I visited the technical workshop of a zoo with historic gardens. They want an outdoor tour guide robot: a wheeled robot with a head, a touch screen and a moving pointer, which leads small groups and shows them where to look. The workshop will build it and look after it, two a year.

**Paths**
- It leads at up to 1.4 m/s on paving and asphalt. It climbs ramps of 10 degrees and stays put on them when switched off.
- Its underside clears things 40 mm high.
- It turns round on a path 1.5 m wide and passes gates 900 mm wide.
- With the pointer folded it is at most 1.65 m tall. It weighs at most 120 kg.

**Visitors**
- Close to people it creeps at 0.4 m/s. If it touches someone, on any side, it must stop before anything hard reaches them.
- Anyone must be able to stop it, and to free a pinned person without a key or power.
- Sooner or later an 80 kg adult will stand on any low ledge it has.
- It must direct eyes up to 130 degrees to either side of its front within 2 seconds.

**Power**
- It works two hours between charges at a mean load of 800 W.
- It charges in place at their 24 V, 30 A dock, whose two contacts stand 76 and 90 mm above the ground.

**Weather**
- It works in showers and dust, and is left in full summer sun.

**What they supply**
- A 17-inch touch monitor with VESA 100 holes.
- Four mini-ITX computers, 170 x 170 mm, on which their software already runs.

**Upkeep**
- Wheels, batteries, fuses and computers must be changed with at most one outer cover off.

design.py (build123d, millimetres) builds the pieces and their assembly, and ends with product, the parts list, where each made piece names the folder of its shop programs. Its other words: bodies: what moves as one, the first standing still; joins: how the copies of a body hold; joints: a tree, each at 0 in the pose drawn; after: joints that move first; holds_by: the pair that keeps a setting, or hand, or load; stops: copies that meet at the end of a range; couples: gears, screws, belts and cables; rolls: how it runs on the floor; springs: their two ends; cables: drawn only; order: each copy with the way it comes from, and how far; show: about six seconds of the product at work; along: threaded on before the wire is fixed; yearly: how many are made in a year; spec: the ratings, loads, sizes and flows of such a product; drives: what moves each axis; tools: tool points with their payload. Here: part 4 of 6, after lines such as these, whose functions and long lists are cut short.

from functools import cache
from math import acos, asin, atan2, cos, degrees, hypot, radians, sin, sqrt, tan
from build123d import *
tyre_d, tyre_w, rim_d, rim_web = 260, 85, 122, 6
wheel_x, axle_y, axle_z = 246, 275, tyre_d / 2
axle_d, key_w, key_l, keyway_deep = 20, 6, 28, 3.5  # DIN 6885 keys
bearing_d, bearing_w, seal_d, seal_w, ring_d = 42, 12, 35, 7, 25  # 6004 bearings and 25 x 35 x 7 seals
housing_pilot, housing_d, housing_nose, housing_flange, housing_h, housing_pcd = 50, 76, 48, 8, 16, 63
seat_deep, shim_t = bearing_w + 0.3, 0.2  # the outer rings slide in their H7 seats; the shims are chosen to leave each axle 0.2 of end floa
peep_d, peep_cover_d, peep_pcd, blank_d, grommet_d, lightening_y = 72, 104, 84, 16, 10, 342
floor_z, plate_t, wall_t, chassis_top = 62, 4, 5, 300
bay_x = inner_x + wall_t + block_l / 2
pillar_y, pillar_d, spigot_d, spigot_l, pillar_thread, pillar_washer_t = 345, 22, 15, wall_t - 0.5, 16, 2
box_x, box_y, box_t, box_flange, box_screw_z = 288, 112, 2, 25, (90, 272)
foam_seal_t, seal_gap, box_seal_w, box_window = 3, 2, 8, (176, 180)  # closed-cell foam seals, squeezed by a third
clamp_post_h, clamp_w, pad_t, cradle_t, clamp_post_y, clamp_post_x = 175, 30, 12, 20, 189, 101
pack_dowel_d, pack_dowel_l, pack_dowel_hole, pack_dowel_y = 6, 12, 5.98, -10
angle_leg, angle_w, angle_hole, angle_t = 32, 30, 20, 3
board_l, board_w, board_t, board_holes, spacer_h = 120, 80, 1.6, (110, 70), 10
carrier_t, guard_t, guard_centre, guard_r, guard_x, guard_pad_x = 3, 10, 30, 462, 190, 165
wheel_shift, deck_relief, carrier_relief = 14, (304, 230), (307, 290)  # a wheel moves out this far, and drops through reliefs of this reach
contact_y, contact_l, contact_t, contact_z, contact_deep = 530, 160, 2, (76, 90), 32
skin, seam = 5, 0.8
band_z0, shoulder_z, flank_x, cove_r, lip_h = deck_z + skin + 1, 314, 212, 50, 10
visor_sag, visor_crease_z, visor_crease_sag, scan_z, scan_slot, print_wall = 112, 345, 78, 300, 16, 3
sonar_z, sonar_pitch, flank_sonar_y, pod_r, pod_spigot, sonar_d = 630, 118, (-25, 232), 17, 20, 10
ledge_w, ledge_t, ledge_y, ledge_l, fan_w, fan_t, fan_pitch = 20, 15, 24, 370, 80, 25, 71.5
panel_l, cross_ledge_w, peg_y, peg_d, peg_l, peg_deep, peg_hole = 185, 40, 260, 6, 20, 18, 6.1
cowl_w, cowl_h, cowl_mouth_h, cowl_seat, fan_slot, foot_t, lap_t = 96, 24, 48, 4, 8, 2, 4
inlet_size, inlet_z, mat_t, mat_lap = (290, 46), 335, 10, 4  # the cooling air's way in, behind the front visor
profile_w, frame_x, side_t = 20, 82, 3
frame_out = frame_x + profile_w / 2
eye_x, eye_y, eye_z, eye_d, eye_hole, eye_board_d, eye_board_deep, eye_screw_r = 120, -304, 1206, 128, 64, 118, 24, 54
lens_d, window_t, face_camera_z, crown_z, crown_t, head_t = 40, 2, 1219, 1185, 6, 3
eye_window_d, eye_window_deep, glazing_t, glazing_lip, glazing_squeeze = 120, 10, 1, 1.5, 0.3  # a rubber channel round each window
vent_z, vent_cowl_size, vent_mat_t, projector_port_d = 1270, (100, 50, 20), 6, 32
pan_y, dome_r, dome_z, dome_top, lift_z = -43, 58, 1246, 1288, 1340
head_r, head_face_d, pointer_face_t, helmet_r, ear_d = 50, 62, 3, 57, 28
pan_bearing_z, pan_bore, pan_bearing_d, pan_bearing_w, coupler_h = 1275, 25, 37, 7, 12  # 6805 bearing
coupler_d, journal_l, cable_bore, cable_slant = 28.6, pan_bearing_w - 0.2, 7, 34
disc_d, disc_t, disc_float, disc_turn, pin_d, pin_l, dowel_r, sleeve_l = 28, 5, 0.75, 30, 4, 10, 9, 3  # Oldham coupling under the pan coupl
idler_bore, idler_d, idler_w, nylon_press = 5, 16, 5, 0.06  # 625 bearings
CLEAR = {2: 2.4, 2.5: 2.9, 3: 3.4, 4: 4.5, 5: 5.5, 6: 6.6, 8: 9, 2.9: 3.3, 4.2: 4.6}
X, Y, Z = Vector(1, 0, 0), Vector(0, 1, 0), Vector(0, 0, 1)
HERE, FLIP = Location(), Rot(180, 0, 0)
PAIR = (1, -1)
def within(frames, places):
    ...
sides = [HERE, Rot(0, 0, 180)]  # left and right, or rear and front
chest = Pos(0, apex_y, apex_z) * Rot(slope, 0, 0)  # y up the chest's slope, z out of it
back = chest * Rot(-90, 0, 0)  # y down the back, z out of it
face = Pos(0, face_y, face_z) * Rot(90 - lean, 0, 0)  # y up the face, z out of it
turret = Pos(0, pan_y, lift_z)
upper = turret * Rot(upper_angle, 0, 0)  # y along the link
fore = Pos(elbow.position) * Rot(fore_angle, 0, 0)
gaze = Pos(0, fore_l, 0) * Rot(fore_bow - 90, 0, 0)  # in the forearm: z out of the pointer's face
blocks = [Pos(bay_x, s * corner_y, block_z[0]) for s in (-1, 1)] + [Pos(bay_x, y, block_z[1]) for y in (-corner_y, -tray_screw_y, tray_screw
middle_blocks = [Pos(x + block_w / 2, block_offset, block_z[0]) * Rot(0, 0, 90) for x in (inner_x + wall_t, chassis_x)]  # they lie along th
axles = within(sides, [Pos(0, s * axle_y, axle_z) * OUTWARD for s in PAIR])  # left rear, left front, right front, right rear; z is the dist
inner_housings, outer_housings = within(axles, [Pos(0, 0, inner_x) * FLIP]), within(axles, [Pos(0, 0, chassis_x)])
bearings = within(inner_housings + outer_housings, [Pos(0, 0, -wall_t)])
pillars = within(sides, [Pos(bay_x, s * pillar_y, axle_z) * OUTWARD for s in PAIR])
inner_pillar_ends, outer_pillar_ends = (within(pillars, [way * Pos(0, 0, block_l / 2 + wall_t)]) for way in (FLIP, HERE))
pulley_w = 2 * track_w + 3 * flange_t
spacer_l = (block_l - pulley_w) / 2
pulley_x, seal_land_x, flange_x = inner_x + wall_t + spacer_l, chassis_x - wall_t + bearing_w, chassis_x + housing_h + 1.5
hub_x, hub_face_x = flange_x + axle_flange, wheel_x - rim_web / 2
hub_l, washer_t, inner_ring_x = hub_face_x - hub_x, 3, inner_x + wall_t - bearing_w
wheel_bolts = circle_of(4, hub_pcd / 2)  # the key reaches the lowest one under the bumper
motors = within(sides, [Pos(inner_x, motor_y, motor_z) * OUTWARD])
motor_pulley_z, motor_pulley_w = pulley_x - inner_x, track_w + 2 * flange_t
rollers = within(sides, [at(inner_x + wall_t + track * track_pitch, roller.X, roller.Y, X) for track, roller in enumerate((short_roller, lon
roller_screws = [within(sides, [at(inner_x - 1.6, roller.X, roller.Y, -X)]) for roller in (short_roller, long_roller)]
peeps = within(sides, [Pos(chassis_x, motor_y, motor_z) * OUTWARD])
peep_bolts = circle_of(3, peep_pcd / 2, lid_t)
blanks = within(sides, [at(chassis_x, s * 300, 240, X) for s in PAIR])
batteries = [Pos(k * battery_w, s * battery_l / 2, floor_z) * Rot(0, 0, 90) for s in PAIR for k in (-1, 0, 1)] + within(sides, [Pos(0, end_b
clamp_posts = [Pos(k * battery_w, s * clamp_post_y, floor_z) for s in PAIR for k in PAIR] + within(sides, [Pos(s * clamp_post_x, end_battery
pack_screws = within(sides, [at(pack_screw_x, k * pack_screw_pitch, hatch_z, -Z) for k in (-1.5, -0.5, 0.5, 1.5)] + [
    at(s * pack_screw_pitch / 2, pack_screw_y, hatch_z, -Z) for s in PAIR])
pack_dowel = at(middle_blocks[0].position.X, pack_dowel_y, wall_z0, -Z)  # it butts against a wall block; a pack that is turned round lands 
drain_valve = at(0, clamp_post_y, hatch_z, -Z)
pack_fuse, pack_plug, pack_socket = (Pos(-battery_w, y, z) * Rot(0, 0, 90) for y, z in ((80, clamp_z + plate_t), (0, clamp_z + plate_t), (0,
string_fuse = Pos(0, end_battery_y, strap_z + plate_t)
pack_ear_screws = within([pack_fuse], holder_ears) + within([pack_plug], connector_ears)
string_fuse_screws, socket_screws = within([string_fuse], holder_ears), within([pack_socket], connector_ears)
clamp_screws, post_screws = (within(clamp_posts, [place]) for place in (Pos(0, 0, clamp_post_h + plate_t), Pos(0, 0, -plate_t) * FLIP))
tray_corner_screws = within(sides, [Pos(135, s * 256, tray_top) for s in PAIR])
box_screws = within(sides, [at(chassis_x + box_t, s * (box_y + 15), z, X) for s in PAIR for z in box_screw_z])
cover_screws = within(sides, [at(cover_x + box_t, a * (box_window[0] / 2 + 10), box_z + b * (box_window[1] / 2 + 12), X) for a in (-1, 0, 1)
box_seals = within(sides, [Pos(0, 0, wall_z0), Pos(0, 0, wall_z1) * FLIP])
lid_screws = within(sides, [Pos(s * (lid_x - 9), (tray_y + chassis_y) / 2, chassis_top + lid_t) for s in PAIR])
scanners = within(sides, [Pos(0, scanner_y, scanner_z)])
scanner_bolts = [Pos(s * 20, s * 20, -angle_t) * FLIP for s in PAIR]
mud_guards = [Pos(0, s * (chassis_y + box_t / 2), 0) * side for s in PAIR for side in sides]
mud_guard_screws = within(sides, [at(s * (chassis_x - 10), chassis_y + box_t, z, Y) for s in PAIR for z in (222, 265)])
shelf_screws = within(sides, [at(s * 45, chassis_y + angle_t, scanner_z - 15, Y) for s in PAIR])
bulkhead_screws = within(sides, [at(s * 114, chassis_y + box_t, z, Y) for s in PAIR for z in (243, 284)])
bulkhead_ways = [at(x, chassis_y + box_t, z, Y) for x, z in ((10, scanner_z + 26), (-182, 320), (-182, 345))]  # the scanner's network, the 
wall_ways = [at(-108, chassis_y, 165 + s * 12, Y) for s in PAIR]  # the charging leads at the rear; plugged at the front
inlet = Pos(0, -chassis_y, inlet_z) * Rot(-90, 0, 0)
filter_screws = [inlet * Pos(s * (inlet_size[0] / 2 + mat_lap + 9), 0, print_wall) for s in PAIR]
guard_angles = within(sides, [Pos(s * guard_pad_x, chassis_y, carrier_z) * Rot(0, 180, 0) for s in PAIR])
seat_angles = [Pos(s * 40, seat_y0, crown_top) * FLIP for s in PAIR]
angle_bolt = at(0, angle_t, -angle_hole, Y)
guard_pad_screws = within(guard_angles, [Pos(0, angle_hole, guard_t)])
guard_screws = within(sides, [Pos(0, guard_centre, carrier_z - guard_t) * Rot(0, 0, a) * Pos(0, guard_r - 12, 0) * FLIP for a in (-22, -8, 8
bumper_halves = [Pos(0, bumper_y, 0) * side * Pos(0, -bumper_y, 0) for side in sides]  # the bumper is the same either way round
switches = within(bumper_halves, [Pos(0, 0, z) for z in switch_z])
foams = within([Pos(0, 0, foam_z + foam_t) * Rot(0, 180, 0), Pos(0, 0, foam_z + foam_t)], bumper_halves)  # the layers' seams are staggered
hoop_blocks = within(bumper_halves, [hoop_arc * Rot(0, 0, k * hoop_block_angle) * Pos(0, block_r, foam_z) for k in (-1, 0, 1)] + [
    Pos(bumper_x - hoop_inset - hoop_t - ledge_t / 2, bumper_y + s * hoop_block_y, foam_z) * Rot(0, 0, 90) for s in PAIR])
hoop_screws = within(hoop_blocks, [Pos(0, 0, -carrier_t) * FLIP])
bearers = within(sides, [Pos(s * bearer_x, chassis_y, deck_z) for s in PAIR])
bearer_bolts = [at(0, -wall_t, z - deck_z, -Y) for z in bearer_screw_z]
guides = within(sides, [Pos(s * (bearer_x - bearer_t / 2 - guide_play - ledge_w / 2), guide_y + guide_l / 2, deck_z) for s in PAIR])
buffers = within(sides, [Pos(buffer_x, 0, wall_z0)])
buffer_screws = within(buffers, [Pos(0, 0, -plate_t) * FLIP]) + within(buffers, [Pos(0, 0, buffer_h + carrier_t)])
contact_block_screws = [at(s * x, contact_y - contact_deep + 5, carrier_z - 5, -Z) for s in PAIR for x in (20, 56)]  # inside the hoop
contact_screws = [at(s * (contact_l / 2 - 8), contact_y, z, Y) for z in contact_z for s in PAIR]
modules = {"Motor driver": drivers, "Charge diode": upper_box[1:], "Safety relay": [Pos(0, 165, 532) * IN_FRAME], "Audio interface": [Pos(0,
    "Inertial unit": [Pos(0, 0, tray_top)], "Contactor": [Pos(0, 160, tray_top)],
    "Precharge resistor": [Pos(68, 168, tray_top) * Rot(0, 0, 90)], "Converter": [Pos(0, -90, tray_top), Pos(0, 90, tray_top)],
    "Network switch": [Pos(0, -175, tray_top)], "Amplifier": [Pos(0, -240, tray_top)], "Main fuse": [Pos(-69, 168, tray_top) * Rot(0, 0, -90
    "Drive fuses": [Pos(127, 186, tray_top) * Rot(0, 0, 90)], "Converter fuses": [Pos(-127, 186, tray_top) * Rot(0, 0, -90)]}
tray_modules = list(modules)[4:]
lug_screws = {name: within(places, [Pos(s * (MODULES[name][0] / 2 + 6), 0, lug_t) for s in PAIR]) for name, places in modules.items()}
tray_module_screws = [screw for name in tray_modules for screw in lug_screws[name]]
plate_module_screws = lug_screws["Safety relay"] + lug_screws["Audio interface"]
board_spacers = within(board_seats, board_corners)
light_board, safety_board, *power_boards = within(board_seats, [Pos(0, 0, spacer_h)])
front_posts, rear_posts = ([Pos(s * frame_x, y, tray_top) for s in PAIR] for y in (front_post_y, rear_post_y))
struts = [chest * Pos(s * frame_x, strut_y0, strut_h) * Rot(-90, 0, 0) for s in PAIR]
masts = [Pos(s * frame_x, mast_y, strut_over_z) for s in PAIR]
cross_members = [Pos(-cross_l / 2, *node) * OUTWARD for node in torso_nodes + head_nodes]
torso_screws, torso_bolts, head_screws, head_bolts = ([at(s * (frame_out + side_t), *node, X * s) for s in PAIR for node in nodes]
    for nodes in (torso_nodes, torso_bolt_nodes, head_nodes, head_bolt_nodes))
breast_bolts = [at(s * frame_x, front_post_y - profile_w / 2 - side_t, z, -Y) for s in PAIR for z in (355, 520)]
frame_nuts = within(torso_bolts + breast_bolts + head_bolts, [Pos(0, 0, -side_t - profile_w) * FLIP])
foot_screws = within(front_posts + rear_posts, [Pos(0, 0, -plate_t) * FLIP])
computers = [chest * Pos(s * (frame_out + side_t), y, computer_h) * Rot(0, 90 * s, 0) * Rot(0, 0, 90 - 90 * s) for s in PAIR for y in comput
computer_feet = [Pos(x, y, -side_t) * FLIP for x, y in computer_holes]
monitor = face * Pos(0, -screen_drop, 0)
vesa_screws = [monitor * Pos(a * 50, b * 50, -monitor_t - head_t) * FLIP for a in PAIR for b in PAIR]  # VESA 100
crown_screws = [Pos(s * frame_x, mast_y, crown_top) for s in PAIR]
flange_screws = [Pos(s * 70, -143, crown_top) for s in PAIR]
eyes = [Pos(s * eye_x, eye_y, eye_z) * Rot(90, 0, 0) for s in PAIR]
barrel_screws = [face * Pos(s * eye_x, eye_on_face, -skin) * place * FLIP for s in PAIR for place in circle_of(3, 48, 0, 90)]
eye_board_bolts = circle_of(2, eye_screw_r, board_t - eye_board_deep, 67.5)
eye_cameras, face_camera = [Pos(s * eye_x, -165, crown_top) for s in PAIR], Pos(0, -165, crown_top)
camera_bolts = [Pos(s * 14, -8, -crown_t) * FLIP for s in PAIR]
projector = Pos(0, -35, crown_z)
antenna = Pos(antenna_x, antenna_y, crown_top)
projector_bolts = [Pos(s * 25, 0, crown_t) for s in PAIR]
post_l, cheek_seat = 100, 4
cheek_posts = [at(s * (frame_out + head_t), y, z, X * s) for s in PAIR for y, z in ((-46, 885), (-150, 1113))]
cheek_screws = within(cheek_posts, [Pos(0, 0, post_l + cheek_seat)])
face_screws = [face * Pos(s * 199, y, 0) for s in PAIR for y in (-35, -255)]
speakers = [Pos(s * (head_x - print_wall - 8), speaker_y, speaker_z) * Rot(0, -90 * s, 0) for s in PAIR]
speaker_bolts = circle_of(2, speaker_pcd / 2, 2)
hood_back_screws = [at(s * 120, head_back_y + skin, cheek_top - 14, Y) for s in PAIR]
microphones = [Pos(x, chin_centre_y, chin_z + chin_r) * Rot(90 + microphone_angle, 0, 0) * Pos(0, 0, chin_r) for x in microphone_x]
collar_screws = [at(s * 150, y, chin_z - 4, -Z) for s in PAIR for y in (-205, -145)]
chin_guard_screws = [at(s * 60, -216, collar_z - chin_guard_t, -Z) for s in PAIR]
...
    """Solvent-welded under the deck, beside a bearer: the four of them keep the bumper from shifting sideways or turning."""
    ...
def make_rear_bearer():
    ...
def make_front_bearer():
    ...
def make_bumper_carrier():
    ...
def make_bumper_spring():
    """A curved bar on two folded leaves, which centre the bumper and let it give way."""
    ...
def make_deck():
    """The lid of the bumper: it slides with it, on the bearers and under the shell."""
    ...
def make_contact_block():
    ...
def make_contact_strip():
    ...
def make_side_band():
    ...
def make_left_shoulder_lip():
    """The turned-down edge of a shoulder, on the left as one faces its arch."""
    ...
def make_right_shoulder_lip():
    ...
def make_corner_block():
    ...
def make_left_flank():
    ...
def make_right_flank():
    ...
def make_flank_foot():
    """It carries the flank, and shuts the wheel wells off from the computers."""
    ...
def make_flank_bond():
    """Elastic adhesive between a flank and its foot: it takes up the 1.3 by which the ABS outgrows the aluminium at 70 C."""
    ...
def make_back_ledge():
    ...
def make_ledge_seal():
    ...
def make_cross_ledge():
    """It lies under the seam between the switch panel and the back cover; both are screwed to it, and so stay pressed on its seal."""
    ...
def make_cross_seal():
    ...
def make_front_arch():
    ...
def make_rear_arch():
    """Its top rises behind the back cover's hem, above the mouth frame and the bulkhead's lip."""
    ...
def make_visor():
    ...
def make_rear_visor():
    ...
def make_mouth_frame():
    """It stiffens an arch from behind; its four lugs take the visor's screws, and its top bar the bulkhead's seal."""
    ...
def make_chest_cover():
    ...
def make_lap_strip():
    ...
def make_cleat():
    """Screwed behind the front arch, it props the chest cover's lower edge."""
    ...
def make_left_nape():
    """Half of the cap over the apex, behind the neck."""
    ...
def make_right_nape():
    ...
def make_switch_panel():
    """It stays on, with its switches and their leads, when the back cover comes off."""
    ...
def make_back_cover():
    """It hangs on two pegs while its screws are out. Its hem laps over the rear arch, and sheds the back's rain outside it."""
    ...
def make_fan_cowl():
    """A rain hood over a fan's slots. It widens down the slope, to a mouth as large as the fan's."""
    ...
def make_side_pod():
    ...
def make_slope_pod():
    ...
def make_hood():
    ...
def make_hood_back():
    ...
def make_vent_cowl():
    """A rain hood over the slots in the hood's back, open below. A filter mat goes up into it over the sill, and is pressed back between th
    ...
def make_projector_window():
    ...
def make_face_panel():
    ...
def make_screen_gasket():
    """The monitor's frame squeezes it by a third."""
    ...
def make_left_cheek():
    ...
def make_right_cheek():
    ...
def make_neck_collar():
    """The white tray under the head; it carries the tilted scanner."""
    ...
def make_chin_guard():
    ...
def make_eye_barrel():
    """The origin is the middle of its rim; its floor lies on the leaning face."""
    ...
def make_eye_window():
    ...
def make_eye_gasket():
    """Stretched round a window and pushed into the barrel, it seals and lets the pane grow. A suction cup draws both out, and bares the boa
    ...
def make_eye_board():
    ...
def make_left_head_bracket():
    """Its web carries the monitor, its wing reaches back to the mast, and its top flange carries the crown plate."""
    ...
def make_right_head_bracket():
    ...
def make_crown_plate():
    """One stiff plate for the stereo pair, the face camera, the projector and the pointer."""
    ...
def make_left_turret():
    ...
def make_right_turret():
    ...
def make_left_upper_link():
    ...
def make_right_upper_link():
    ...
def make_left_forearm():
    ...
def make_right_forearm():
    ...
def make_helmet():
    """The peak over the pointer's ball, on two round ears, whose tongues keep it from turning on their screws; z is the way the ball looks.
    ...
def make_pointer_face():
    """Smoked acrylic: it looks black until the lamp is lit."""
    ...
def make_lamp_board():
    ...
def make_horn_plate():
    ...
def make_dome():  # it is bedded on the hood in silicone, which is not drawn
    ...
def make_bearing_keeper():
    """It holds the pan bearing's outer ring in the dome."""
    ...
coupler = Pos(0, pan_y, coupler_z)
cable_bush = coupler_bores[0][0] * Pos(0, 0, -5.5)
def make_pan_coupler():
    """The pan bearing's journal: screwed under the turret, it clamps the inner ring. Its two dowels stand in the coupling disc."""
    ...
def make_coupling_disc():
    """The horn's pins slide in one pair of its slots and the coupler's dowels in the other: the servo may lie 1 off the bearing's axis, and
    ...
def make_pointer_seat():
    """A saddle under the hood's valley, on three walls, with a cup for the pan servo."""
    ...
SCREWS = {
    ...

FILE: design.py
    "Roller screw": ("ISO4017 M8x20", roller_screws[0]),
    "Long roller screw": ("ISO4017 M8x40", roller_screws[1]),
    "Pillar screw": ("ISO7380 M6x16", within(inner_pillar_ends + outer_pillar_ends, [Pos(0, 0, pillar_washer_t)])),
    "Window screw": ("ISO7380 M4x8", within(peeps, peep_bolts)),
    "Post screw": ("ISO7380 M5x12", post_screws),
    "Buffer screw": ("ISO7380 M6x10", buffer_screws),
    "Tray corner screw": ("ISO7380 M5x12", tray_corner_screws),
    "Clamp screw": ("ISO7380 M5x12", clamp_screws),
    "Pack screw": ("ISO7380 M5x12", pack_screws),
    "Holder screw": ("ISO7380 M4x8", pack_ear_screws + string_fuse_screws + socket_screws),
    "Box screw": ("ISO7380 M4x8", box_screws),
    "Box cover screw": ("ISO7380 M4x10", cover_screws),
    "Driver screw": ("ISO7380 M4x8", lug_screws["Motor driver"]),
    "Diode screw": ("ISO7380 M4x8", lug_screws["Charge diode"]),
    "Board screw": ("ISO7380 M3x6", within(board_spacers, [Pos(0, 0, spacer_h + board_t)])),
    "Lid screw": ("ISO7380 M4x8", lid_screws),
    "Angle screw": ("ISO7380 M5x8", within(guard_angles, [angle_bolt])),
    "Spring screw": ("ISO7380 M5x16", guard_pad_screws),
    "Carrier screw": ("ISO7380 M5x16", guard_screws),
    "Bearer screw": ("ISO7380 M6x20", within(bearers, bearer_bolts)),
    "Hoop screw": ("TAPPING 4.2x16", hoop_screws),
    "Contact block screw": ("ISO7380 M3x8", contact_block_screws),
    "Contact screw": ("TAPPING 2.9x9.5", contact_screws),
    "Mud guard screw": ("ISO7380 M4x6", mud_guard_screws),
    "Shelf screw": ("ISO7380 M5x8", shelf_screws),
    "Bulkhead screw": ("ISO7380 M4x6", bulkhead_screws),
    "Filter screw": ("ISO7380 M4x8", filter_screws),

    "Scanner screw": ("ISO7380 M3x8", within(scanners, scanner_bolts)),
    "Module screw": ("ISO7380 M4x8", tray_module_screws),
    "Plate module screw": ("ISO7380 M4x8", plate_module_screws),
    "Computer screw": ("ISO7380 M3x8", within(computers, computer_feet)),
    "Frame bolt": ("ISO4762 M5x30", torso_bolts),
    "Frame screw": ("ISO4762 M5x35", torso_screws),
    "Breast bolt": ("ISO7380 M5x30", breast_bolts),
    "Foot screw": ("ISO7380 M5x16", foot_screws),
    "Head bolt": ("ISO4762 M5x30", head_bolts),
    "Head screw": ("ISO4762 M5x35", head_screws),
    "Monitor screw": ("ISO7380 M4x10", vesa_screws),
    "Crown screw": ("ISO7380 M5x16", crown_screws),
    "Flange screw": ("ISO7380 M5x12", flange_screws),
    "Camera screw": ("ISO7380 M3x10", within([*eye_cameras, face_camera], camera_bolts)),
    "Projector screw": ("ISO7380 M4x12", within([projector], projector_bolts)),
    "Seat angle screw": ("ISO7380 M5x12", within(seat_angles, [Pos(0, angle_hole, crown_t)])),
    "Seat screw": ("TAPPING 4.2x13", within(seat_angles, [angle_bolt])),
    "Speaker screw": ("TAPPING 2.9x9.5", within(speakers, speaker_bolts)),
    "Cheek screw": ("ISO7380 M5x12", cheek_screws),
    "Hood screw": ("TAPPING 4.2x16", hood_back_screws),
    "Barrel screw": ("TAPPING 4.2x16", barrel_screws),
    "Eye board screw": ("TAPPING 2.9x9.5", within(eyes, eye_board_bolts)),
    "Face screw": ("TAPPING 4.2x16", face_screws),
    "Chin scanner screw": ("ISO7380 M3x10", within([chin_scanner], chin_scanner_bolts)),
    "Collar screw": ("TAPPING 4.2x16", collar_screws),
    "Chin guard screw": ("TAPPING 4.2x13", chin_guard_screws),
    "Forearm screw": ("TAPPING 2.9x16", within([fore], fore_bolts)),
    "Ear screw": ("TAPPING 2.9x13", within([fore], ear_bolts)),
    "Upper link screw": ("TAPPING 2.9x16", within([upper], upper_bolts)),
    "Turret screw": ("TAPPING 2.9x16", within([turret], turret_bolts)),
    "Horn screw": ("ISO4762 M2x6", within(hubs, horn_bolts)),
    "Cap screw": ("ISO7380 M3x8", within(hubs, cap_bolts)),
    "Drive pin": ("ISO4762 M2x8", drive_pins),
    "Coupler screw": ("TAPPING 2.9x19", coupler_screws),
    "Keeper screw": ("TAPPING 2.9x9.5", keeper_screws),
    "Pan servo screw": ("ISO7380 M2.5x8", pan_servo_screws),
    "Dome screw": ("TAPPING 4.2x22", dome_screws),
    "Flank screw": ("ISO7380 M5x10", flank_foot_screws),
    "Nape screw": ("TAPPING 4.2x16", nape_screws),
    "Fan screw": ("ISO7380 M4x40", within(fans, fan_bolts)),
    "Panel screw": ("TAPPING 4.2x19", panel_screws),
    "Cross ledge screw": ("TAPPING 4.2x19", cross_ledge_screws),
    "Back screw": ("TAPPING 4.2x19", back_screws + back_top_screws),
    "Chest screw": ("ISO7380 M4x10", chest_screws),
    "Chest cover screw": ("ISO7380 M4x10", chest_cover_screws),
    "Mouth screw": ("ISO7380 M4x10", within(sides, mouth_bolts)),
    "Visor screw": ("ISO7380 M4x10", within(sides, visor_bolts)),
    "Lip screw": ("TAPPING 2.9x13", lip_screws),
    "Arch screw": ("TAPPING 4.2x16", arch_screws),
    "Cleat screw": ("TAPPING 2.9x13", cleat_screws),
}

# Machine screws are bought with a polyamide patch on the thread. It holds by its own friction, also where a short grip or creeping plastic lets the preload go,
# and it has no liquid that could craze acrylic or ABS. The frame's bolts have serrated nuts instead, and tapping screws grip in the thread that they form.
PATCHED = [name for name, (standard, places) in SCREWS.items() if standard.startswith("ISO") and not name.endswith("bolt")]

# Self-clinching nuts: thread, places, and how far behind each place the sheet ends
NUTS = {
    "Angle nut": (5, within(guard_angles + seat_angles, [Pos(0, angle_hole, 0)]), angle_t),
    "Cover nut": (4, cover_screws, 2 * box_t + seal_gap),
    "Carrier nut": (5, guard_screws, guard_t + carrier_t),
    "Top nut": (5, top_nuts, plate_t),
    "Pack nut": (5, pack_screws, 2 * plate_t),
    "Filter nut": (4, filter_screws, print_wall + box_t),
    "Post nut": (5, cheek_posts, head_t),
    "Crown nut": (5, flange_screws, crown_t + head_t),
}


def nuts(name):
    d, places, behind = NUTS[name]
    return placed(make_clinch_nut(d), places, Pos(0, 0, -behind) * FLIP)


def strips(name):
    return placed(make_edge_strip(name), WAYS[name][3])


def screws(name):
    standard, places = SCREWS[name]
    return placed(make_screw(standard), places)


def placed(piece, places, offset=HERE):
    return [place * offset * piece for place in places]


if __name__ == "__main__":
    assembly = Compound(children=[
        HERE * make_floor(),  # Floor-1
        HERE * make_top_plate(),  # Top plate-1
        *placed(make_inner_wall(), sides),  # Inner wall
        *placed(make_outer_wall(), sides),  # Outer wall
        *placed(make_end_wall(), sides),  # End wall
        *placed(make_wall_block(), within(sides, blocks + middle_blocks)),  # Wall block
        *placed(make_wall_pillar(), pillars),  # Wall pillar
        *placed(make_ring(CLEAR[6], pillar_d, pillar_washer_t), inner_pillar_ends + outer_pillar_ends),  # Pillar washer
        *placed(make_side_box(), sides),  # Side box
        *placed(make_box_seal(), box_seals),  # Box seal
        *placed(make_box_cover(), sides),  # Box cover
        *placed(make_box_gasket(), sides),  # Box gasket
        *placed(make_bay_lid(), sides),  # Bay lid
        *placed(make_angle(), guard_angles + seat_angles),  # Angle
        *placed(make_bearing_housing(), inner_housings + outer_housings),  # Bearing housing
        *placed(make_ring(axle_d, 27, bearing_w), bearings),  # Axle bearing inner
        *placed(make_ring(27.6, bearing_d, bearing_w), bearings),  # Axle bearing outer
        *placed(make_ring(30, bearing_d - 0.1, shim_t), bearings, Pos(0, 0, seat_deep - shim_t)),  # Bearing shim
        *placed(make_ring(ring_d, seal_d, seal_w), outer_housings, Pos(0, 0, housing_h - seal_w - 1)),  # Axle seal
        *placed(make_axle(), axles),  # Axle
        *placed(make_spacer_ring(), [axle * Pos(0, 0, x) for x in (pulley_x - spacer_l, pulley_x + pulley_w) for axle in axles]),  # Spacer ring
        *placed(make_key(), axles, Pos(axle_d / 2 - keyway_deep, 0, bay_x)),  # Key
        *placed(make_axle_pulley(), axles, Pos(0, 0, pulley_x + pulley_w) * FLIP),  # Axle pulley
        *placed(make_hub(), axles, Pos(0, 0, hub_x)),  # Hub
        *placed(make_ring(8.4, ring_d, washer_t), axles, Pos(0, 0, inner_ring_x - washer_t)),  # Axle washer
        *placed(make_rim(), axles, Pos(0, 0, wheel_x)),  # Rim
        *placed(make_limiter(), within(within(axles, [Pos(0, 0, hub_face_x)]), wheel_bolts)),  # Wheel sleeve
        *placed(make_tyre(), axles, Pos(0, 0, wheel_x)),  # Tyre
        *placed(make_gearhead(), motors),  # Gearhead
        *placed(make_gearhead_shaft(), motors),  # Gearhead shaft
        *placed(make_drive_motor(), motors),  # Drive motor
        *placed(make_motor_pulley(), motors, Pos(0, 0, motor_pulley_z)),  # Motor pulley
        *placed(make_ring(5.3, 20, 1.5), motors, Pos(0, 0, motor_pulley_z + motor_pulley_w)),  # Pulley washer
        *placed(make_motor_belt(), sides),  # Motor belt
        *placed(make_axle_belt(), sides),  # Axle belt
        *placed(make_roller_stub(), rollers),  # Roller stub
        *placed(make_roller(), rollers, Pos(0, 0, spacer_l)),  # Roller
        *placed(make_roller_spacer(), rollers[1::2], FLIP),  # Roller spacer
        *placed(make_ring(8.4, 16, 1.6), roller_screws[0] + roller_screws[1], FLIP),  # Roller washer
        *placed(make_pulley_window(), peeps),  # Pulley window
        *placed(make_blanking_plug(), blanks + within(sides[1:], wall_ways)),  # Blanking plug
        *placed(make_grommet(blank_d, wall_t), wall_ways),  # Wall grommet
        HERE * make_battery_tray(),  # Battery tray-1
        HERE * make_hatch_gasket(),  # Hatch gasket-1
        drain_valve * make_drain_valve(),  # Drain valve-1
        pack_dowel * make_dowel(pack_dowel_d, pack_dowel_l),  # Pack dowel-1
        HERE * make_battery_cradle(),  # Battery cradle-1
        *placed(make_end_cradle(), sides),  # End cradle
        *placed(make_battery(), batteries),  # Battery
        *placed(make_battery_pad(), batteries, Pos(0, 0, clamp_post_h)),  # Battery pad
        *placed(make_hex_spacer(5, clamp_post_h, False), clamp_posts),  # Clamp post
        HERE * make_battery_clamp(),  # Battery clamp-1
        *placed(make_battery_strap(), sides),  # Battery strap
        pack_fuse * make_fuse_holder(),  # Pack fuse-1
        string_fuse * make_fuse_holder(),  # String fuse-1
        pack_plug * make_pack_plug(),  # Pack plug-1
        pack_socket * make_pack_socket(),  # Pack socket-1
        *placed(make_hex_spacer(3, spacer_h), board_spacers),  # Board spacer
        light_board * make_light_board(),  # Light board-1
        *placed(make_power_board(), power_boards),  # Power board
        safety_board * make_safety_board(),  # Safety board-1
        *placed(make_module("Motor driver"), modules["Motor driver"]),  # Motor driver
        *placed(make_module("Inertial unit"), modules["Inertial unit"]),  # Inertial unit
        *placed(make_module("Contactor"), modules["Contactor"]),  # Contactor
        *placed(make_module("Converter"), modules["Converter"]),  # Converter
        *placed(make_module("Network switch"), modules["Network switch"]),  # Network switch
        *placed(make_module("Amplifier"), modules["Amplifier"]),  # Amplifier
        *placed(make_module("Main fuse"), modules["Main fuse"]),  # Main fuse
        *placed(make_module("Drive fuses"), modules["Drive fuses"]),  # Drive fuses
        *placed(make_module("Converter fuses"), modules["Converter fuses"]),  # Converter fuses
        *placed(make_module("Precharge resistor"), modules["Precharge resistor"]),  # Precharge resistor
        *placed(make_module("Charge diode"), modules["Charge diode"]),  # Charge diode
        *placed(make_module("Safety relay"), modules["Safety relay"]),  # Safety relay
        *placed(make_module("Audio interface"), modules["Audio interface"]),  # Audio interface
        *placed(make_scanner_shelf(), sides),  # Scanner shelf
        *placed(make_scanner(), scanners),  # Scanner
        *placed(make_ring(50, 58, 6), scanners, Pos(0, 0, 74)),  # Scanner ring
        *placed(make_bumper_spring(), sides),  # Bumper spring
        *placed(make_rear_bearer(), bearers[:2]),  # Rear bearer
        *placed(make_front_bearer(), bearers[2:]),  # Front bearer
        *placed(make_buffer(), buffers),  # Buffer
        *placed(make_buffer_plate(), buffers),  # Buffer plate
        HERE * make_bumper_carrier(),  # Bumper carrier-1
        *placed(make_bumper_hoop(), bumper_halves),  # Bumper hoop
        *placed(make_hoop_block(), hoop_blocks),  # Hoop block
        *placed(make_bumper_guide(), guides),  # Bumper guide
        *placed(make_bumper_foam(), foams),  # Bumper foam
        *placed(make_bumper_switch(), switches),  # Bumper switch
        HERE * make_contact_block(),  # Contact block-1
        *placed(make_contact_strip(), [Pos(0, contact_y, z) for z in contact_z]),  # Contact strip
        HERE * make_deck(),  # Deck-1
        *placed(make_mud_guard(), mud_guards),  # Mud guard
        HERE * make_rear_bulkhead(),  # Rear bulkhead-1
        sides[1] * make_front_bulkhead(),  # Front bulkhead-1
        *placed(make_bulkhead_seal(), sides),  # Bulkhead seal
        *placed(make_grommet(grommet_d, box_t), within(sides, bulkhead_ways)),  # Bulkhead grommet
        inlet * make_filter_mat(*[size + 2 * mat_lap for size in inlet_size], mat_t),  # Filter mat-1
        inlet * make_filter_frame(),  # Filter frame-1
        HERE * make_tray(),  # Tray-1
        *placed(make_front_post(), front_posts),  # Front post
        *placed(make_rear_post(), rear_posts),  # Rear post
        *placed(make_strut(), struts),  # Strut
        *placed(make_mast(), masts),  # Mast
        *placed(make_cross_member(), cross_members),  # Cross member
        *placed(make_side_plate(), [Pos(s * (frame_out + side_t / 2), 0, 0) for s in PAIR]),  # Side plate
        HERE * make_breast_plate(),  # Breast plate-1
        *placed(make_nut(5, 8, 5, 11.8), frame_nuts),  # Frame nut
        *placed(make_computer(), computers),  # Computer
        *placed(make_cooler(), computers),  # Cooler
        HERE * make_left_head_bracket(),  # Left head bracket-1
        HERE * make_right_head_bracket(),  # Right head bracket-1
        HERE * make_crown_plate(),  # Crown plate-1
        monitor * make_monitor(),  # Monitor-1
        *placed(make_eye_camera(), eye_cameras),  # Eye camera
        face_camera * make_face_camera(),  # Face camera-1
        projector * make_projector(),  # Projector-1
        antenna * make_antenna(),  # GPS antenna-1
        *placed(make_hex_spacer(5, post_l), cheek_posts),  # Cheek post
        HERE * make_left_cheek(),  # Left cheek-1
        HERE * make_right_cheek(),  # Right cheek-1
        *placed(make_speaker(), speakers),  # Speaker
        HERE * make_hood(),  # Hood-1
        HERE * make_hood_back(),  # Hood back-1
        *placed(make_vent_cowl(), vent_cowls),  # Vent cowl
        *placed(make_filter_mat(*(size - 2 * print_wall + 0.5 for size in vent_cowl_size[:2]), vent_mat_t), vent_cowls),  # Vent mat
        projector_port * make_projector_window(),  # Projector window-1
        HERE * make_face_panel(),  # Face panel-1
        monitor * make_screen_gasket(),  # Screen gasket-1
        *placed(make_capsule(5.8, skin), microphones, Pos(0, 0, -skin)),  # Microphone
        *placed(make_eye_barrel(), eyes),  # Eye barrel
        *placed(make_eye_board(), eyes, Pos(0, 0, -eye_board_deep)),  # Eye board
        *placed(make_eye_window(), eyes, Pos(0, 0, -eye_window_deep)),  # Eye window
        *placed(make_eye_gasket(), eyes, Pos(0, 0, -eye_window_deep)),  # Eye gasket
        HERE * make_neck_collar(),  # Neck collar-1
        chin_scanner * make_chin_scanner(),  # Chin scanner-1
        HERE * make_chin_guard(),  # Chin guard-1
        HERE * make_pointer_seat(),  # Pointer seat-1
        Pos(0, pan_y, 0) * make_dome(),  # Dome-1
        Pos(0, pan_y, pan_bearing_z) * make_ring(pan_bore, 28.8, pan_bearing_w),  # Pan bearing inner-1
        Pos(0, pan_y, pan_bearing_z) * make_ring(29.3, pan_bearing_d, pan_bearing_w),  # Pan bearing outer-1
        keeper * make_bearing_keeper(),  # Bearing keeper-1
        coupler * make_pan_coupler(),  # Pan coupler-1
        *placed(make_dowel(pin_d, pin_l), dowels, Pos(0, 0, -pin_l / 2)),  # Coupler dowel
        disc * make_coupling_disc(),  # Coupling disc-1
        *placed(make_ring(2.2, pin_d, sleeve_l), drive_pins, FLIP),  # Drive sleeve
        cable_bush * make_ring(cable_bore - 1, cable_bore - 0.05, 6),  # Cable bush-1
        standpipe * make_cable_seal(),  # Cable seal-1
        *placed(make_servo(), servos),  # Servo
        *placed(make_servo_horn(), [pan_horn, *hubs]),  # Servo horn
        *placed(make_horn_plate(), hubs, Pos(0, 0, horn_top)),  # Horn plate
        *placed(make_ring(idler_bore, 8.5, idler_w), idlers),  # Idler bearing inner
        *placed(make_ring(9.2, idler_d, idler_w), idlers),  # Idler bearing outer
        turret * make_left_turret(),  # Left turret-1
        turret * make_right_turret(),  # Right turret-1
        upper * make_left_upper_link(),  # Left upper link-1
        upper * make_right_upper_link(),  # Right upper link-1
        fore * make_left_forearm(),  # Left forearm-1
        fore * make_right_forearm(),  # Right forearm-1
        fore * gaze * make_helmet(),  # Helmet-1
        fore * gaze * Pos(0, 0, pointer_face_z - pointer_face_t) * make_pointer_face(),  # Pointer face-1
        fore * gaze * Pos(0, 0, pointer_face_z + 2 - pointer_camera_l) * make_capsule(pointer_camera_d, pointer_camera_l),  # Pointer camera-1
        fore * gaze * Pos(0, 0, lamp_board_z) * make_lamp_board(),  # Lamp board-1
        HERE * make_left_flank(),  # Left flank-1
        HERE * make_right_flank(),  # Right flank-1
        *placed(make_side_band(), sides),  # Side band
        *placed(make_left_shoulder_lip(), sides),  # Left shoulder lip
        *placed(make_right_shoulder_lip(), sides),  # Right shoulder lip
        *placed(make_corner_block(), corner_blocks),  # Corner block
        *placed(make_flank_foot(), sides),  # Flank foot
        *placed(make_flank_bond(), sides),  # Flank bond
        *placed(make_back_ledge(), ledges),  # Back ledge
        *placed(make_ledge_seal(), [back * Pos(s * ledge_x, 0, 0) for s in PAIR]),  # Ledge seal
        *placed(make_dowel(peg_d, peg_l), pegs, Pos(0, 0, -peg_deep)),  # Cover peg
        back * make_switch_panel(),  # Switch panel-1
        cross_ledge * make_cross_ledge(),  # Cross ledge-1
        back * make_cross_seal(),  # Cross seal-1
        chest * make_left_nape(),  # Left nape-1
        chest * make_right_nape(),  # Right nape-1
        HERE * make_back_cover(),  # Back cover-1
        *placed(make_fan(), fans),  # Fan
        *placed(make_fan_cowl(), fans),  # Fan cowl
        *placed(make_nut(4, 7, 3.2), within(fans, fan_bolts), Pos(0, 0, -cowl_seat - skin - fan_t) * FLIP),  # Fan nut
        *placed(make_stop_button(), [stop_button, chest_stop]),  # Stop button
        main_switch * make_main_switch(),  # Main switch-1
        brake_release * make_brake_release(),  # Brake release-1
        brake_release * make_release_handle(),  # Release handle-1
        reset_button * make_reset_button(),  # Reset button-1
        *placed(make_nut(22, 27, 6, 30), [*panel_switches, chest_stop], Pos(0, 0, -skin) * FLIP),  # Panel nut
        chest * make_chest_cover(),  # Chest cover-1
        *placed(make_lap_strip(), [chest * Pos(s * (flank_x - skin - lap_t / 2), 0, 0) for s in PAIR]),  # Lap strip
        *placed(make_cleat(), cleat_screws, Pos(0, 0, -skin)),  # Cleat
        sides[1] * make_front_arch(),  # Front arch-1
        HERE * make_rear_arch(),  # Rear arch-1
        sides[1] * make_visor(),  # Visor-1
        HERE * make_rear_visor(),  # Rear visor-1
        *placed(make_mouth_frame(), sides),  # Mouth frame

        *placed(make_side_pod(), flank_pods + chest_side_pods),  # Side pod
        *placed(make_slope_pod(), chest_pods + back_pods),  # Slope pod
        *placed(make_capsule(sonar_d, 7), within(flank_pods + chest_side_pods, [STRAIGHT_SONAR]) + within(chest_pods + back_pods, [SLANTED_SONAR])),  # Sonar
        *placed(make_sonar_driver(), sonar_drivers),  # Sonar driver
        *strips("Port strip"),  # Port strip
        *strips("Riser strip"),  # Riser strip
        *strips("Tray strip"),  # Tray strip
        *strips("Release strip"),  # Release strip
        *strips("Bracket strip"),  # Bracket strip
        *strips("Crown strip"),  # Crown strip
        *nuts("Angle nut"),  # Angle nut
        *nuts("Cover nut"),  # Cover nut
        *nuts("Carrier nut"),  # Carrier nut
        *nuts("Top nut"),  # Top nut
        *nuts("Pack nut"),  # Pack nut
        *nuts("Filter nut"),  # Filter nut
        *nuts("Post nut"),  # Post nut
        *nuts("Crown nut"),  # Crown nut
        *screws("Inner wall screw"),  # Inner wall screw
        *screws("Sunk wall screw"),  # Sunk wall screw
        *screws("Outer wall screw"),  # Outer wall screw
        *screws("Middle block screw"),  # Middle block screw
        *screws("Floor screw"),  # Floor screw
        *screws("End wall screw"),  # End wall screw
        *screws("Top screw"),  # Top screw
        *screws("Tray screw"),  # Tray screw
        *screws("Inner housing screw"),  # Inner housing screw
        *screws("Outer housing screw"),  # Outer housing screw
        *screws("Motor screw"),  # Motor screw
        *screws("Pulley screw"),  # Pulley screw
        *screws("Axle screw"),  # Axle screw
        *screws("Wheel screw"),  # Wheel screw
        *screws("Roller screw"),  # Roller screw
        *screws("Long roller screw"),  # Long roller screw
        *screws("Pillar screw"),  # Pillar screw
        *screws("Window screw"),  # Window screw
        *screws("Post screw"),  # Post screw
        *screws("Buffer screw"),  # Buffer screw
        *screws("Tray corner screw"),  # Tray corner screw
        *screws("Clamp screw"),  # Clamp screw
        *screws("Pack screw"),  # Pack screw
        *screws("Holder screw"),  # Holder screw
        *screws("Box screw"),  # Box screw
        *screws("Box cover screw"),  # Box cover screw
        *screws("Driver screw"),  # Driver screw
        *screws("Diode screw"),  # Diode screw
        *screws("Board screw"),  # Board screw
        *screws("Lid screw"),  # Lid screw
        *screws("Angle screw"),  # Angle screw
        *screws("Spring screw"),  # Spring screw
        *screws("Carrier screw"),  # Carrier screw
        *screws("Bearer screw"),  # Bearer screw
        *screws("Hoop screw"),  # Hoop screw
        *screws("Contact block screw"),  # Contact block screw
        *screws("Contact screw"),  # Contact screw
        *screws("Mud guard screw"),  # Mud guard screw
        *screws("Shelf screw"),  # Shelf screw
        *screws("Bulkhead screw"),  # Bulkhead screw
        *screws("Filter screw"),  # Filter screw
        *screws("Scanner screw"),  # Scanner screw
        *screws("Module screw"),  # Module screw
        *screws("Plate module screw"),  # Plate module screw
        *screws("Computer screw"),  # Computer screw
        *screws("Frame bolt"),  # Frame bolt
        *screws("Frame screw"),  # Frame screw
        *screws("Breast bolt"),  # Breast bolt
        *screws("Foot screw"),  # Foot screw
        *screws("Head bolt"),  # Head bolt
        *screws("Head screw"),  # Head screw
        *screws("Monitor screw"),  # Monitor screw
        *screws("Crown screw"),  # Crown screw
        *screws("Flange screw"),  # Flange screw
        *screws("Camera screw"),  # Camera screw
        *screws("Projector screw"),  # Projector screw
        *screws("Seat angle screw"),  # Seat angle screw
        *screws("Seat screw"),  # Seat screw
        *screws("Speaker screw"),  # Speaker screw
        *screws("Cheek screw"),  # Cheek screw
        *screws("Hood screw"),  # Hood screw
        *screws("Barrel screw"),  # Barrel screw
        *screws("Eye board screw"),  # Eye board screw
        *screws("Face screw"),  # Face screw
        *screws("Chin scanner screw"),  # Chin scanner screw
        *screws("Collar screw"),  # Collar screw
        *screws("Chin guard screw"),  # Chin guard screw
        *screws("Forearm screw"),  # Forearm screw
        *screws("Ear screw"),  # Ear screw
        *screws("Upper link screw"),  # Upper link screw
        *screws("Turret screw"),  # Turret screw
        *screws("Horn screw"),  # Horn screw
        *screws("Cap screw"),  # Cap screw
        *screws("Drive pin"),  # Drive pin
        *screws("Coupler screw"),  # Coupler screw
        *screws("Keeper screw"),  # Keeper screw
        *screws("Pan servo screw"),  # Pan servo screw
        *screws("Dome screw"),  # Dome screw
        *screws("Flank screw"),  # Flank screw
        *screws("Nape screw"),  # Nape screw
        *screws("Fan screw"),  # Fan screw
        *screws("Panel screw"),  # Panel screw
        *screws("Cross ledge screw"),  # Cross ledge screw
        *screws("Back screw"),  # Back screw
        *screws("Chest screw"),  # Chest screw
        *screws("Chest cover screw"),  # Chest cover screw
        *screws("Mouth screw"),  # Mouth screw
        *screws("Visor screw"),  # Visor screw
        *screws("Lip screw"),  # Lip screw
        *screws("Arch screw"),  # Arch screw
        *screws("Cleat screw"),  # Cleat screw
    ])


# The product


def of(name, *numbers):
    return [f"{name}-{k}" for k in numbers]


def run(name, count, part=0, start=0):
    """The part-th run of count copies, after the first start of them."""
    return of(name, *range(start + part * count + 1, start + (part + 1) * count + 1))


def out_of(place):
    return Plane(place).z_dir


def put(names, way=Z, travel=30):
    return {"put": names, "from": [round(v, 4) for v in way], "travel": travel}


def drive_in(name, part=0, parts=1, path=None):
    """Steps for one of several equal runs of a screw: one step for each direction."""
    standard, places = SCREWS[name]
    count, ways = len(places) // parts, {}
    for copy, place in zip(run(name, count, part), places[part * count:]):
        ways.setdefault(tuple(round(v, 4) + 0.0 for v in out_of(place)), []).append(copy)
    return [{"put": copies, "path": path} if path else put(copies, way, float(standard.split("x")[-1]) + 2) for way, copies in ways.items()]


def laid(names):
    return {"put": names, "in_place": "wound"}  # strips are pushed or stuck on bit by bit


def roller_steps(k):
    """The belts lie slack on their pulleys until each roller is brought down between the walls and up to its belt."""
    s, (short, long) = PAIR[k], (of("Roller stub", n) + of("Roller", n) for n in (2 * k + 1, 2 * k + 2))
    return [{"put": short, "path": [[0, 4 * s, 2], [0, 0, 130]]}, {"put": long, "path": [[0, 0, 20], [0, -15 * s, 0], [0, 0, 140]]}, put(of("Roller spacer", k + 1), Z, 130),
        put(of("Roller washer", k + 1, k + 3), -X * s, 5), *drive_in("Roller screw", k, 2), *drive_in("Long roller screw", k, 2)]


def pillar_steps(part, way):
    return [put(run("Pillar washer", 2, part), way, 5), *drive_in("Pillar screw", part, 4)]


def board_steps(board, part, way):
    return [put(run("Board spacer", 4, part), way, 8), put([board], way, 10), *drive_in("Board screw", part, 4)]


def clinch(name, *numbers):
    return [put(of(name, k), -out_of(NUTS[name][1][k - 1]), 5) for k in numbers]


def angle_steps(way, *numbers):
    return [step for k in numbers for step in group(f"angle {k}", of("Angle", k), clinch("Angle nut", k), way, 10)]


def group(name, first, steps, way=Z, travel=100, path=None):
    """Built aside on its first piece, then put in."""
    last = {"put": [f"@{name}"], "path": [list(move) for move in path]} if path else put([f"@{name}"], way, travel)
    return [{"group": name, "steps": [{"put": first}, *steps]}, last]


def bearing(name, k, way):
    return put(of(f"{name} bearing inner", k) + of(f"{name} bearing outer", k), way, 15)


def pod_steps(name, first, places, numbers, sonar, offset):
    return [step for k in numbers for step in (put(of(name, k), out_of(places[k - 1]), 8), put(of("Sonar", first + k), out_of(places[k - 1] * sonar), offset))]


def drive_steps(k):
    side, out = ("left", "right")[k], X * PAIR[k]
    pair, second_pair = (2 * k + 1, 2 * k + 2), (2 * k + 5, 2 * k + 6)
    outer_wall = [put(of("Bearing housing", *second_pair), out, 10), *drive_in("Outer housing screw", k, 2), put(of("Bearing shim", *second_pair), -out, 15),
        *[bearing("Axle", n, -out) for n in second_pair], put(of("Axle seal", *pair), out, 10), laid(run("Port strip", 2, 2 * k + 1)),
        put(of("Blanking plug", *pair), out, 8), put(of("Pulley window", k + 1), out, 5), *drive_in("Window screw", k, 2),
        put(of("Wall block", 8 * k + 8), out, 10), *drive_in("Middle block screw", k, 2),
        put(of("Axle", *pair), out, 100), put(of("Spacer ring", *second_pair), -out, 75), put(of("Key", *pair), -Z, 8), put(of("Axle pulley", *pair), -out, 70),
        put(of("Axle belt", k + 1), -out, 70), put(of("Motor belt", k + 1), -out, 45), put(of("Spacer ring", *pair), -out, 25)]
    in_box = [put(["Charge diode-1"], out, 10), *drive_in("Diode screw")] if k else board_steps("Light board-1", 0, out)
    return group(f"{side} drive", of("Inner wall", k + 1), [
        put(of("Bearing housing", *pair), -out, 10), *drive_in("Inner housing screw", k, 2), put(of("Bearing shim", *pair), out, 15),
        *[bearing("Axle", n, out) for n in pair], put(of("Wall pillar", *pair), out, 10), *pillar_steps(k, -out),
        put(run("Wall block", 7, 0, 8 * k), out, 10), *drive_in("Inner wall screw", k, 2), *drive_in("Sunk wall screw", k, 2),
        put([f"{name}-{k + 1}" for name in ("Gearhead", "Gearhead shaft", "Drive motor")], -out, 45), *drive_in("Motor screw", k, 2), laid(run("Port strip", 2, 2 * k)),
        put(of("Motor pulley", k + 1), out, 30), put(of("Pulley washer", k + 1), out, 5), *drive_in("Pulley screw", k, 2),
        *group(f"{side} outer wall", of("Outer wall", k + 1), outer_wall, out, 80), *pillar_steps(2 + k, out), *drive_in("Outer wall screw", k, 2),
        put(of("Axle washer", *pair), -out, 5), *drive_in("Axle screw", k, 2), *roller_steps(k),
        put(of("Motor driver", k + 1), out, 10), *drive_in("Driver screw", k, 2), *in_box,
        *group(f"{side} box", of("Side box", k + 1), clinch("Cover nut", *range(8 * k + 1, 8 * k + 9)), out, 110), *drive_in("Box screw", k, 2),
        *group(f"{side} box cover", of("Box cover", k + 1), [put(of("Box gasket", k + 1), -out, 5)], out, 10), *drive_in("Box cover screw", k, 2),
    ], Z, 300) + drive_in("Floor screw", k, 2)


def wheel_steps(n):
    """A wheel and its hub go up beside the axle, and then in onto its flange. They come off the same way with the bumper in place and the robot on stands:
    the wheel is turned to bring each screw to the bottom, where the key passes under the bumper."""
    out = out_of(axles[n - 1])
    steps = [put(run("Wheel sleeve", 4, n - 1), out, 10), put(of("Hub", n), -out, 40)]
    return group(f"wheel {n}", of("Rim", n) + of("Tyre", n), steps, path=[out * wheel_shift, Z * -tyre_d]) + drive_in("Wheel screw", n - 1, 4)


def end_steps(k):
    end, out = ("Rear", "Front")[k], Y * PAIR[k]
    return [*group(f"{end} wall", of("End wall", k + 1), [put(run(f"{end} bearer", 2), out, 10), *drive_in("Bearer screw", k, 2)], out, 15),
        *drive_in("End wall screw", k, 2), put((run("Wall grommet", 2), of("Blanking plug", 5, 6))[k], out, 8), *angle_steps(out, 2 * k + 1, 2 * k + 2),
        *drive_in("Angle screw", k, 2), put(of("Bumper spring", k + 1), out, 110), *drive_in("Spring screw", k, 2)]


def bulkhead_steps(k):
    end, out = ("Rear", "Front")[k], Y * PAIR[k]
    steps = [put(run("Bulkhead grommet", 3, k) + of("Bulkhead seal", k + 1), out, 8)]
    if k:
        steps += [*clinch("Filter nut", 1, 2), *group("filter", ["Filter frame-1"], [put(["Filter mat-1"], out, 15)], -out, 10), *drive_in("Filter screw")]
    return group(f"{end} bulkhead", [f"{end} bulkhead-1"], steps, out, 30) + drive_in("Bulkhead screw", k, 2)


def frame_side_steps(k):
    out = X * PAIR[k]
    return [*[put(of("Computer", n) + of("Cooler", n), out, 10) for n in (2 * k + 1, 2 * k + 2)], *drive_in("Computer screw", k, 2),
            *[put(of(name, k + 1), -out, 10) for name in ("Strut", "Front post", "Rear post", "Mast")], *drive_in("Frame bolt", k, 2),
            put(run("Frame nut", 4, k), -out, 10), *board_steps(f"Power board-{k + 1}", 2 + k, out)]


def flank_steps(k):
    side, out = ("Left", "Right")[k], X * PAIR[k]
    return group(f"{side} side", [f"{side} flank-1"], [
        put([f"Left shoulder lip-{k + 1}", f"Right shoulder lip-{2 - k}"], -Z, 80), put(of("Side band", k + 1), -Z, 15), put(run("Corner block", 2, k), -Z, 110),
        {"put": of("Flank bond", k + 1), "in_place": "poured"}, put(of("Flank foot", k + 1), -out, 10), put(of("Back ledge", k + 1), -out, 10), put(of("Cover peg", k + 1), up_slope, 15),
        put(of("Ledge seal", k + 1), up_slope, 15), put(of("Lap strip", k + 1) + of("Sonar driver", k + 1), -out, 10), *drive_in("Chest screw", k, 2),
        *pod_steps("Side pod", 0, flank_pods, (2 * k + 1, 2 * k + 2), STRAIGHT_SONAR, 12)], out, 200) + drive_in("Flank screw", k, 2, [[0, 0, 400], [0, -500, 0]])


def scanner_steps(k):
    steps = [put(of("Scanner", k + 1) + of("Scanner ring", k + 1)), *drive_in("Scanner screw", k, 2)]
    return group(f"scanner {k + 1}", of("Scanner shelf", k + 1), steps, Y * PAIR[k], 30)


def cheek_steps(k):
    side, out = ("Left", "Right")[k], X * PAIR[k]
    return group(f"{side} cheek", [f"{side} cheek-1"], [put(of("Speaker", k + 1), -out), *drive_in("Speaker screw", k, 2)], out, 220)


def eye_steps(k):
    window = group(f"eye window {k + 1}", of("Eye window", k + 1), [{"put": of("Eye gasket", k + 1), "in_place": "opened"}], -Y, 15)
    steps = [put(of("Eye board", k + 1), -Y), *drive_in("Eye board screw", k, 2), *window]
    return group(f"eye {k + 1}", of("Eye barrel", k + 1), steps, off_face, 20)


def arch_steps(k):
    end, out = ("Rear", "Front")[k], Y * PAIR[k]
    cleats = [put(run("Cleat", 5), -out, 10), *drive_in("Cleat screw")] * k
    return [*group(f"{end} arch", [f"{end} arch-1"], [put(of("Mouth frame", k + 1), -out, 10), *drive_in("Mouth screw", k, 2), *cleats], out, 90),
        *drive_in("Arch screw", k, 2), put([("Rear visor-1", "Visor-1")[k]], out, 90), *drive_in("Visor screw", k, 2)]


def horn_steps(k):
    return [put(of("Horn plate", k + 1), X, 5), *drive_in("Horn screw", k, 2), bearing("Idler", k + 1, -X)]


up_slope, off_chest, off_face, looking = out_of(back), out_of(chest), out_of(face), out_of(fore * gaze)
arm_steps = [
    put(["Servo-3", "Servo horn-3"], X, 30), *group("lamp", ["Pointer face-1"], [put(["Pointer camera-1"], looking, 45), put(["Lamp board-1"], -looking, 20)], X, 60),
    put(["Left forearm-1"], X, 60), *drive_in("Forearm screw"), put(["Helmet-1"], Plane(fore * gaze).y_dir, 70), *drive_in("Ear screw"), *horn_steps(1),
    *group("upper link", ["Right upper link-1"], [put(["Servo-2", "Servo horn-2"], X, 30)], -X, 80), put(["Left upper link-1"], X, 80),
        *drive_in("Upper link screw"), *drive_in("Cap screw", 1, 2), *horn_steps(0),
    *group("right turret", ["Right turret-1"], [put(["Cable seal-1"], Z, 8)], -X, 60), put(["Left turret-1"], X, 60), *drive_in("Turret screw"), *drive_in("Cap screw", 0, 2),
    *group("dome", ["Dome-1"], [bearing("Pan", 1, Z), put(["Bearing keeper-1"], Z, 10), *drive_in("Keeper screw")], -Z, 30),
        *group("coupler", ["Pan coupler-1"], [put(["Cable bush-1"], X, 10), put(run("Coupler dowel", 2), -Z, 10)], -Z, 25), *drive_in("Coupler screw")]

bumper_steps = [
    put(run("Carrier nut", 8)), put(["Contact block-1"], -Z), *drive_in("Contact block screw"), put(run("Contact strip", 2), Y, 10), *drive_in("Contact screw")]
deck_steps = [
    put(run("Bumper hoop", 2), -Z, 10), put(run("Hoop block", 10) + run("Bumper guide", 4), -Z, 100), laid(run("Bumper switch", 4)),
    *[put(of("Bumper foam", k), -Z, 100) for k in (3, 4, 1, 2)]]
base_steps = [
    {"put": ["Floor-1"]}, put(run("Pack nut", len(pack_screws)) + run("End cradle", 2) + of("Box seal", 1, 3)), *drive_steps(0), *drive_steps(1), *end_steps(0), *end_steps(1),
    put(["Pack dowel-1"], -Z, 10), *[step for n in range(1, 5) for step in wheel_steps(n)],
    *group("top", ["Top plate-1"], [put(run("Top nut", 8) + of("Box seal", 2, 4), -Z, 5), laid(run("Riser strip", 2))], Z, 30), *drive_in("Top screw"),
    put(run("Clamp post", 4, 1), Z, 240), *drive_in("Post screw", 1, 2), put(of("Battery", 7, 8), Z, 240),
    *[step for k in (1, 2) for step in group(f"battery strap {k}", of("Battery strap", k), [put(of("Battery pad", 6 + k), -Z, 10)], Z, 80)],
    *drive_in("Clamp screw", 1, 2), put(["String fuse-1"], Z, 60), *drive_in("Holder screw", 2, 4), put(run("Bay lid", 2)), *drive_in("Lid screw"),
    *[put(of("Buffer", k) + of("Buffer plate", k)) for k in (1, 2)], *drive_in("Buffer screw", 0, 2),
    *group("bumper", ["Bumper carrier-1"], bumper_steps, Z, 260), *drive_in("Carrier screw"),
    *drive_in("Buffer screw", 1, 2), *group("deck", ["Deck-1"], deck_steps, Z, 210), *drive_in("Hoop screw"),
    *[put(run("Mud guard", 2, k), Y * PAIR[k], 10) for k in (0, 1)], *drive_in("Mud guard screw"), *bulkhead_steps(0), *bulkhead_steps(1),
    *scanner_steps(0), *scanner_steps(1), *drive_in("Shelf screw")]
clamp_steps = [put(run("Battery pad", 6), -Z, 10), put(["Pack fuse-1", "Pack plug-1"]), *drive_in("Holder screw", 0, 2)]
pack_steps = [
    put(["Drain valve-1"], -Z, 8), put(["Hatch gasket-1", "Battery cradle-1"]), put(run("Clamp post", 4)), *drive_in("Post screw", 0, 2), *[put(of("Battery", k), Z, 180) for k in range(1, 7)],
    *group("battery clamp", ["Battery clamp-1"], clamp_steps, Z, 20), *drive_in("Clamp screw", 0, 2)]

tray_steps = [
    laid(run("Tray strip", 2) + run("Release strip", 2)), put([copy for name in tray_modules for copy in run(name, len(modules[name]))]), *drive_in("Module screw"),
    put(["Pack socket-1"], Z, 40), *drive_in("Holder screw", 3, 4), *board_steps("Safety board-1", 1, Z)]
frame_steps = [
    put(["Safety relay-1", "Audio interface-1"], -X, 10), *drive_in("Plate module screw"), *frame_side_steps(0), put(run("Cross member", 6), -X, 10), *drive_in("Frame screw", 0, 2),
    *group("right frame", ["Side plate-2"], frame_side_steps(1), -X, 30), *drive_in("Frame screw", 1, 2),
    put(["Breast plate-1"], -Y, 10), *drive_in("Breast bolt"), put(run("Frame nut", 4, 2), Y, 10),
    *group("tray", ["Tray-1"], tray_steps, -Z, 80), *drive_in("Foot screw")]

monitor_steps = [
    put(["Left head bracket-1", "Right head bracket-1"], -off_face, 10), *clinch("Post nut", 1, 2, 3, 4), *clinch("Crown nut", 1, 2),
        laid(run("Bracket strip", 2)), *drive_in("Monitor screw")]
crown_steps = [
    laid(run("Crown strip", 2)), put([*run("Eye camera", 2), "Face camera-1", "GPS antenna-1"]), *angle_steps(Z, 5, 6), *drive_in("Camera screw"), *drive_in("Seat angle screw"),
    put(["Projector-1"], -Z), *drive_in("Projector screw")]
seat_steps = [put(["Servo-1", "Servo horn-1"], Z, 50), *drive_in("Pan servo screw"), put(run("Drive sleeve", 2), Z, 5), *drive_in("Drive pin")]
hood_steps = [
    put(["Hood back-1"], Y, 30), put([*run("Vent cowl", 2), "Projector window-1"], Y, 20), {"put": run("Vent mat", 2), "path": [[0, vent_mat_t + 1, 0], [0, 0, -50]]},
    *group("pointer seat", ["Pointer seat-1"], seat_steps, -Z, 170), put(["Coupling disc-1"], Z, 10),
    *group("pointer", ["Right forearm-1"], arm_steps, Z, 70), *drive_in("Dome screw")]
face_steps = [put(["Screen gasket-1"], -off_face, 10), *eye_steps(0), *eye_steps(1), *drive_in("Barrel screw"), put(run("Microphone", 4), out_of(microphones[0]), 8)]
collar_steps = [put(["Chin scanner-1"], out_of(chin_scanner), 70), *drive_in("Chin scanner screw")]
head_steps = [
    *group("monitor", ["Monitor-1"], monitor_steps, Z, 380), *drive_in("Head screw"), *drive_in("Head bolt"),
    put(["Frame nut-13"], -X, 10), put(["Frame nut-14"], X, 10), put(run("Cheek post", 2), X, 10), put(run("Cheek post", 2, 1), -X, 10),
    *group("crown", ["Crown plate-1"], crown_steps, Z, 60), *drive_in("Crown screw"), *drive_in("Flange screw"),
    *cheek_steps(0), *cheek_steps(1), *drive_in("Cheek screw"),
    *group("hood", ["Hood-1"], hood_steps, Z, 170), *drive_in("Seat screw"), *drive_in("Hood screw"),
    *group("face", ["Face panel-1"], face_steps, -Y, 160), *drive_in("Face screw"),
    *group("collar", ["Neck collar-1"], collar_steps, path=[Z * -38, Y * -220]), *drive_in("Collar screw", path=[[0, 0, -42]]),
    {"put": ["Chin guard-1"], "path": [[0, 0, -35], [0, -120, 0]]}, *drive_in("Chin guard screw")]

panel_steps = [
    put(["Stop button-1", "Main switch-1", "Reset button-1"], up_slope, 50), put(["Brake release-1", "Release handle-1"], up_slope, 50),
    put(run("Panel nut", 4), -up_slope, 45), *group("cross ledge", ["Cross ledge-1"], [put(["Cross seal-1"], up_slope, 5)], -up_slope, 10), *drive_in("Cross ledge screw")]
back_steps = [
    put(run("Fan", 2) + of("Sonar driver", 4), -up_slope), put(run("Fan cowl", 2), up_slope), *drive_in("Fan screw"), put(run("Fan nut", 4), -up_slope, 8),
    *pod_steps("Slope pod", 6, chest_pods + back_pods, (4, 5, 6), SLANTED_SONAR, 12)]
chest_steps = [
    put(["Stop button-2"], off_chest, 50), put(["Panel nut-5"], -off_chest, 45),
    put(of("Sonar driver", 3), -off_chest), *pod_steps("Slope pod", 6, chest_pods, (1, 2, 3), SLANTED_SONAR, 12),
    *pod_steps("Side pod", 0, flank_pods + chest_side_pods, (5, 6), STRAIGHT_SONAR, 12)]
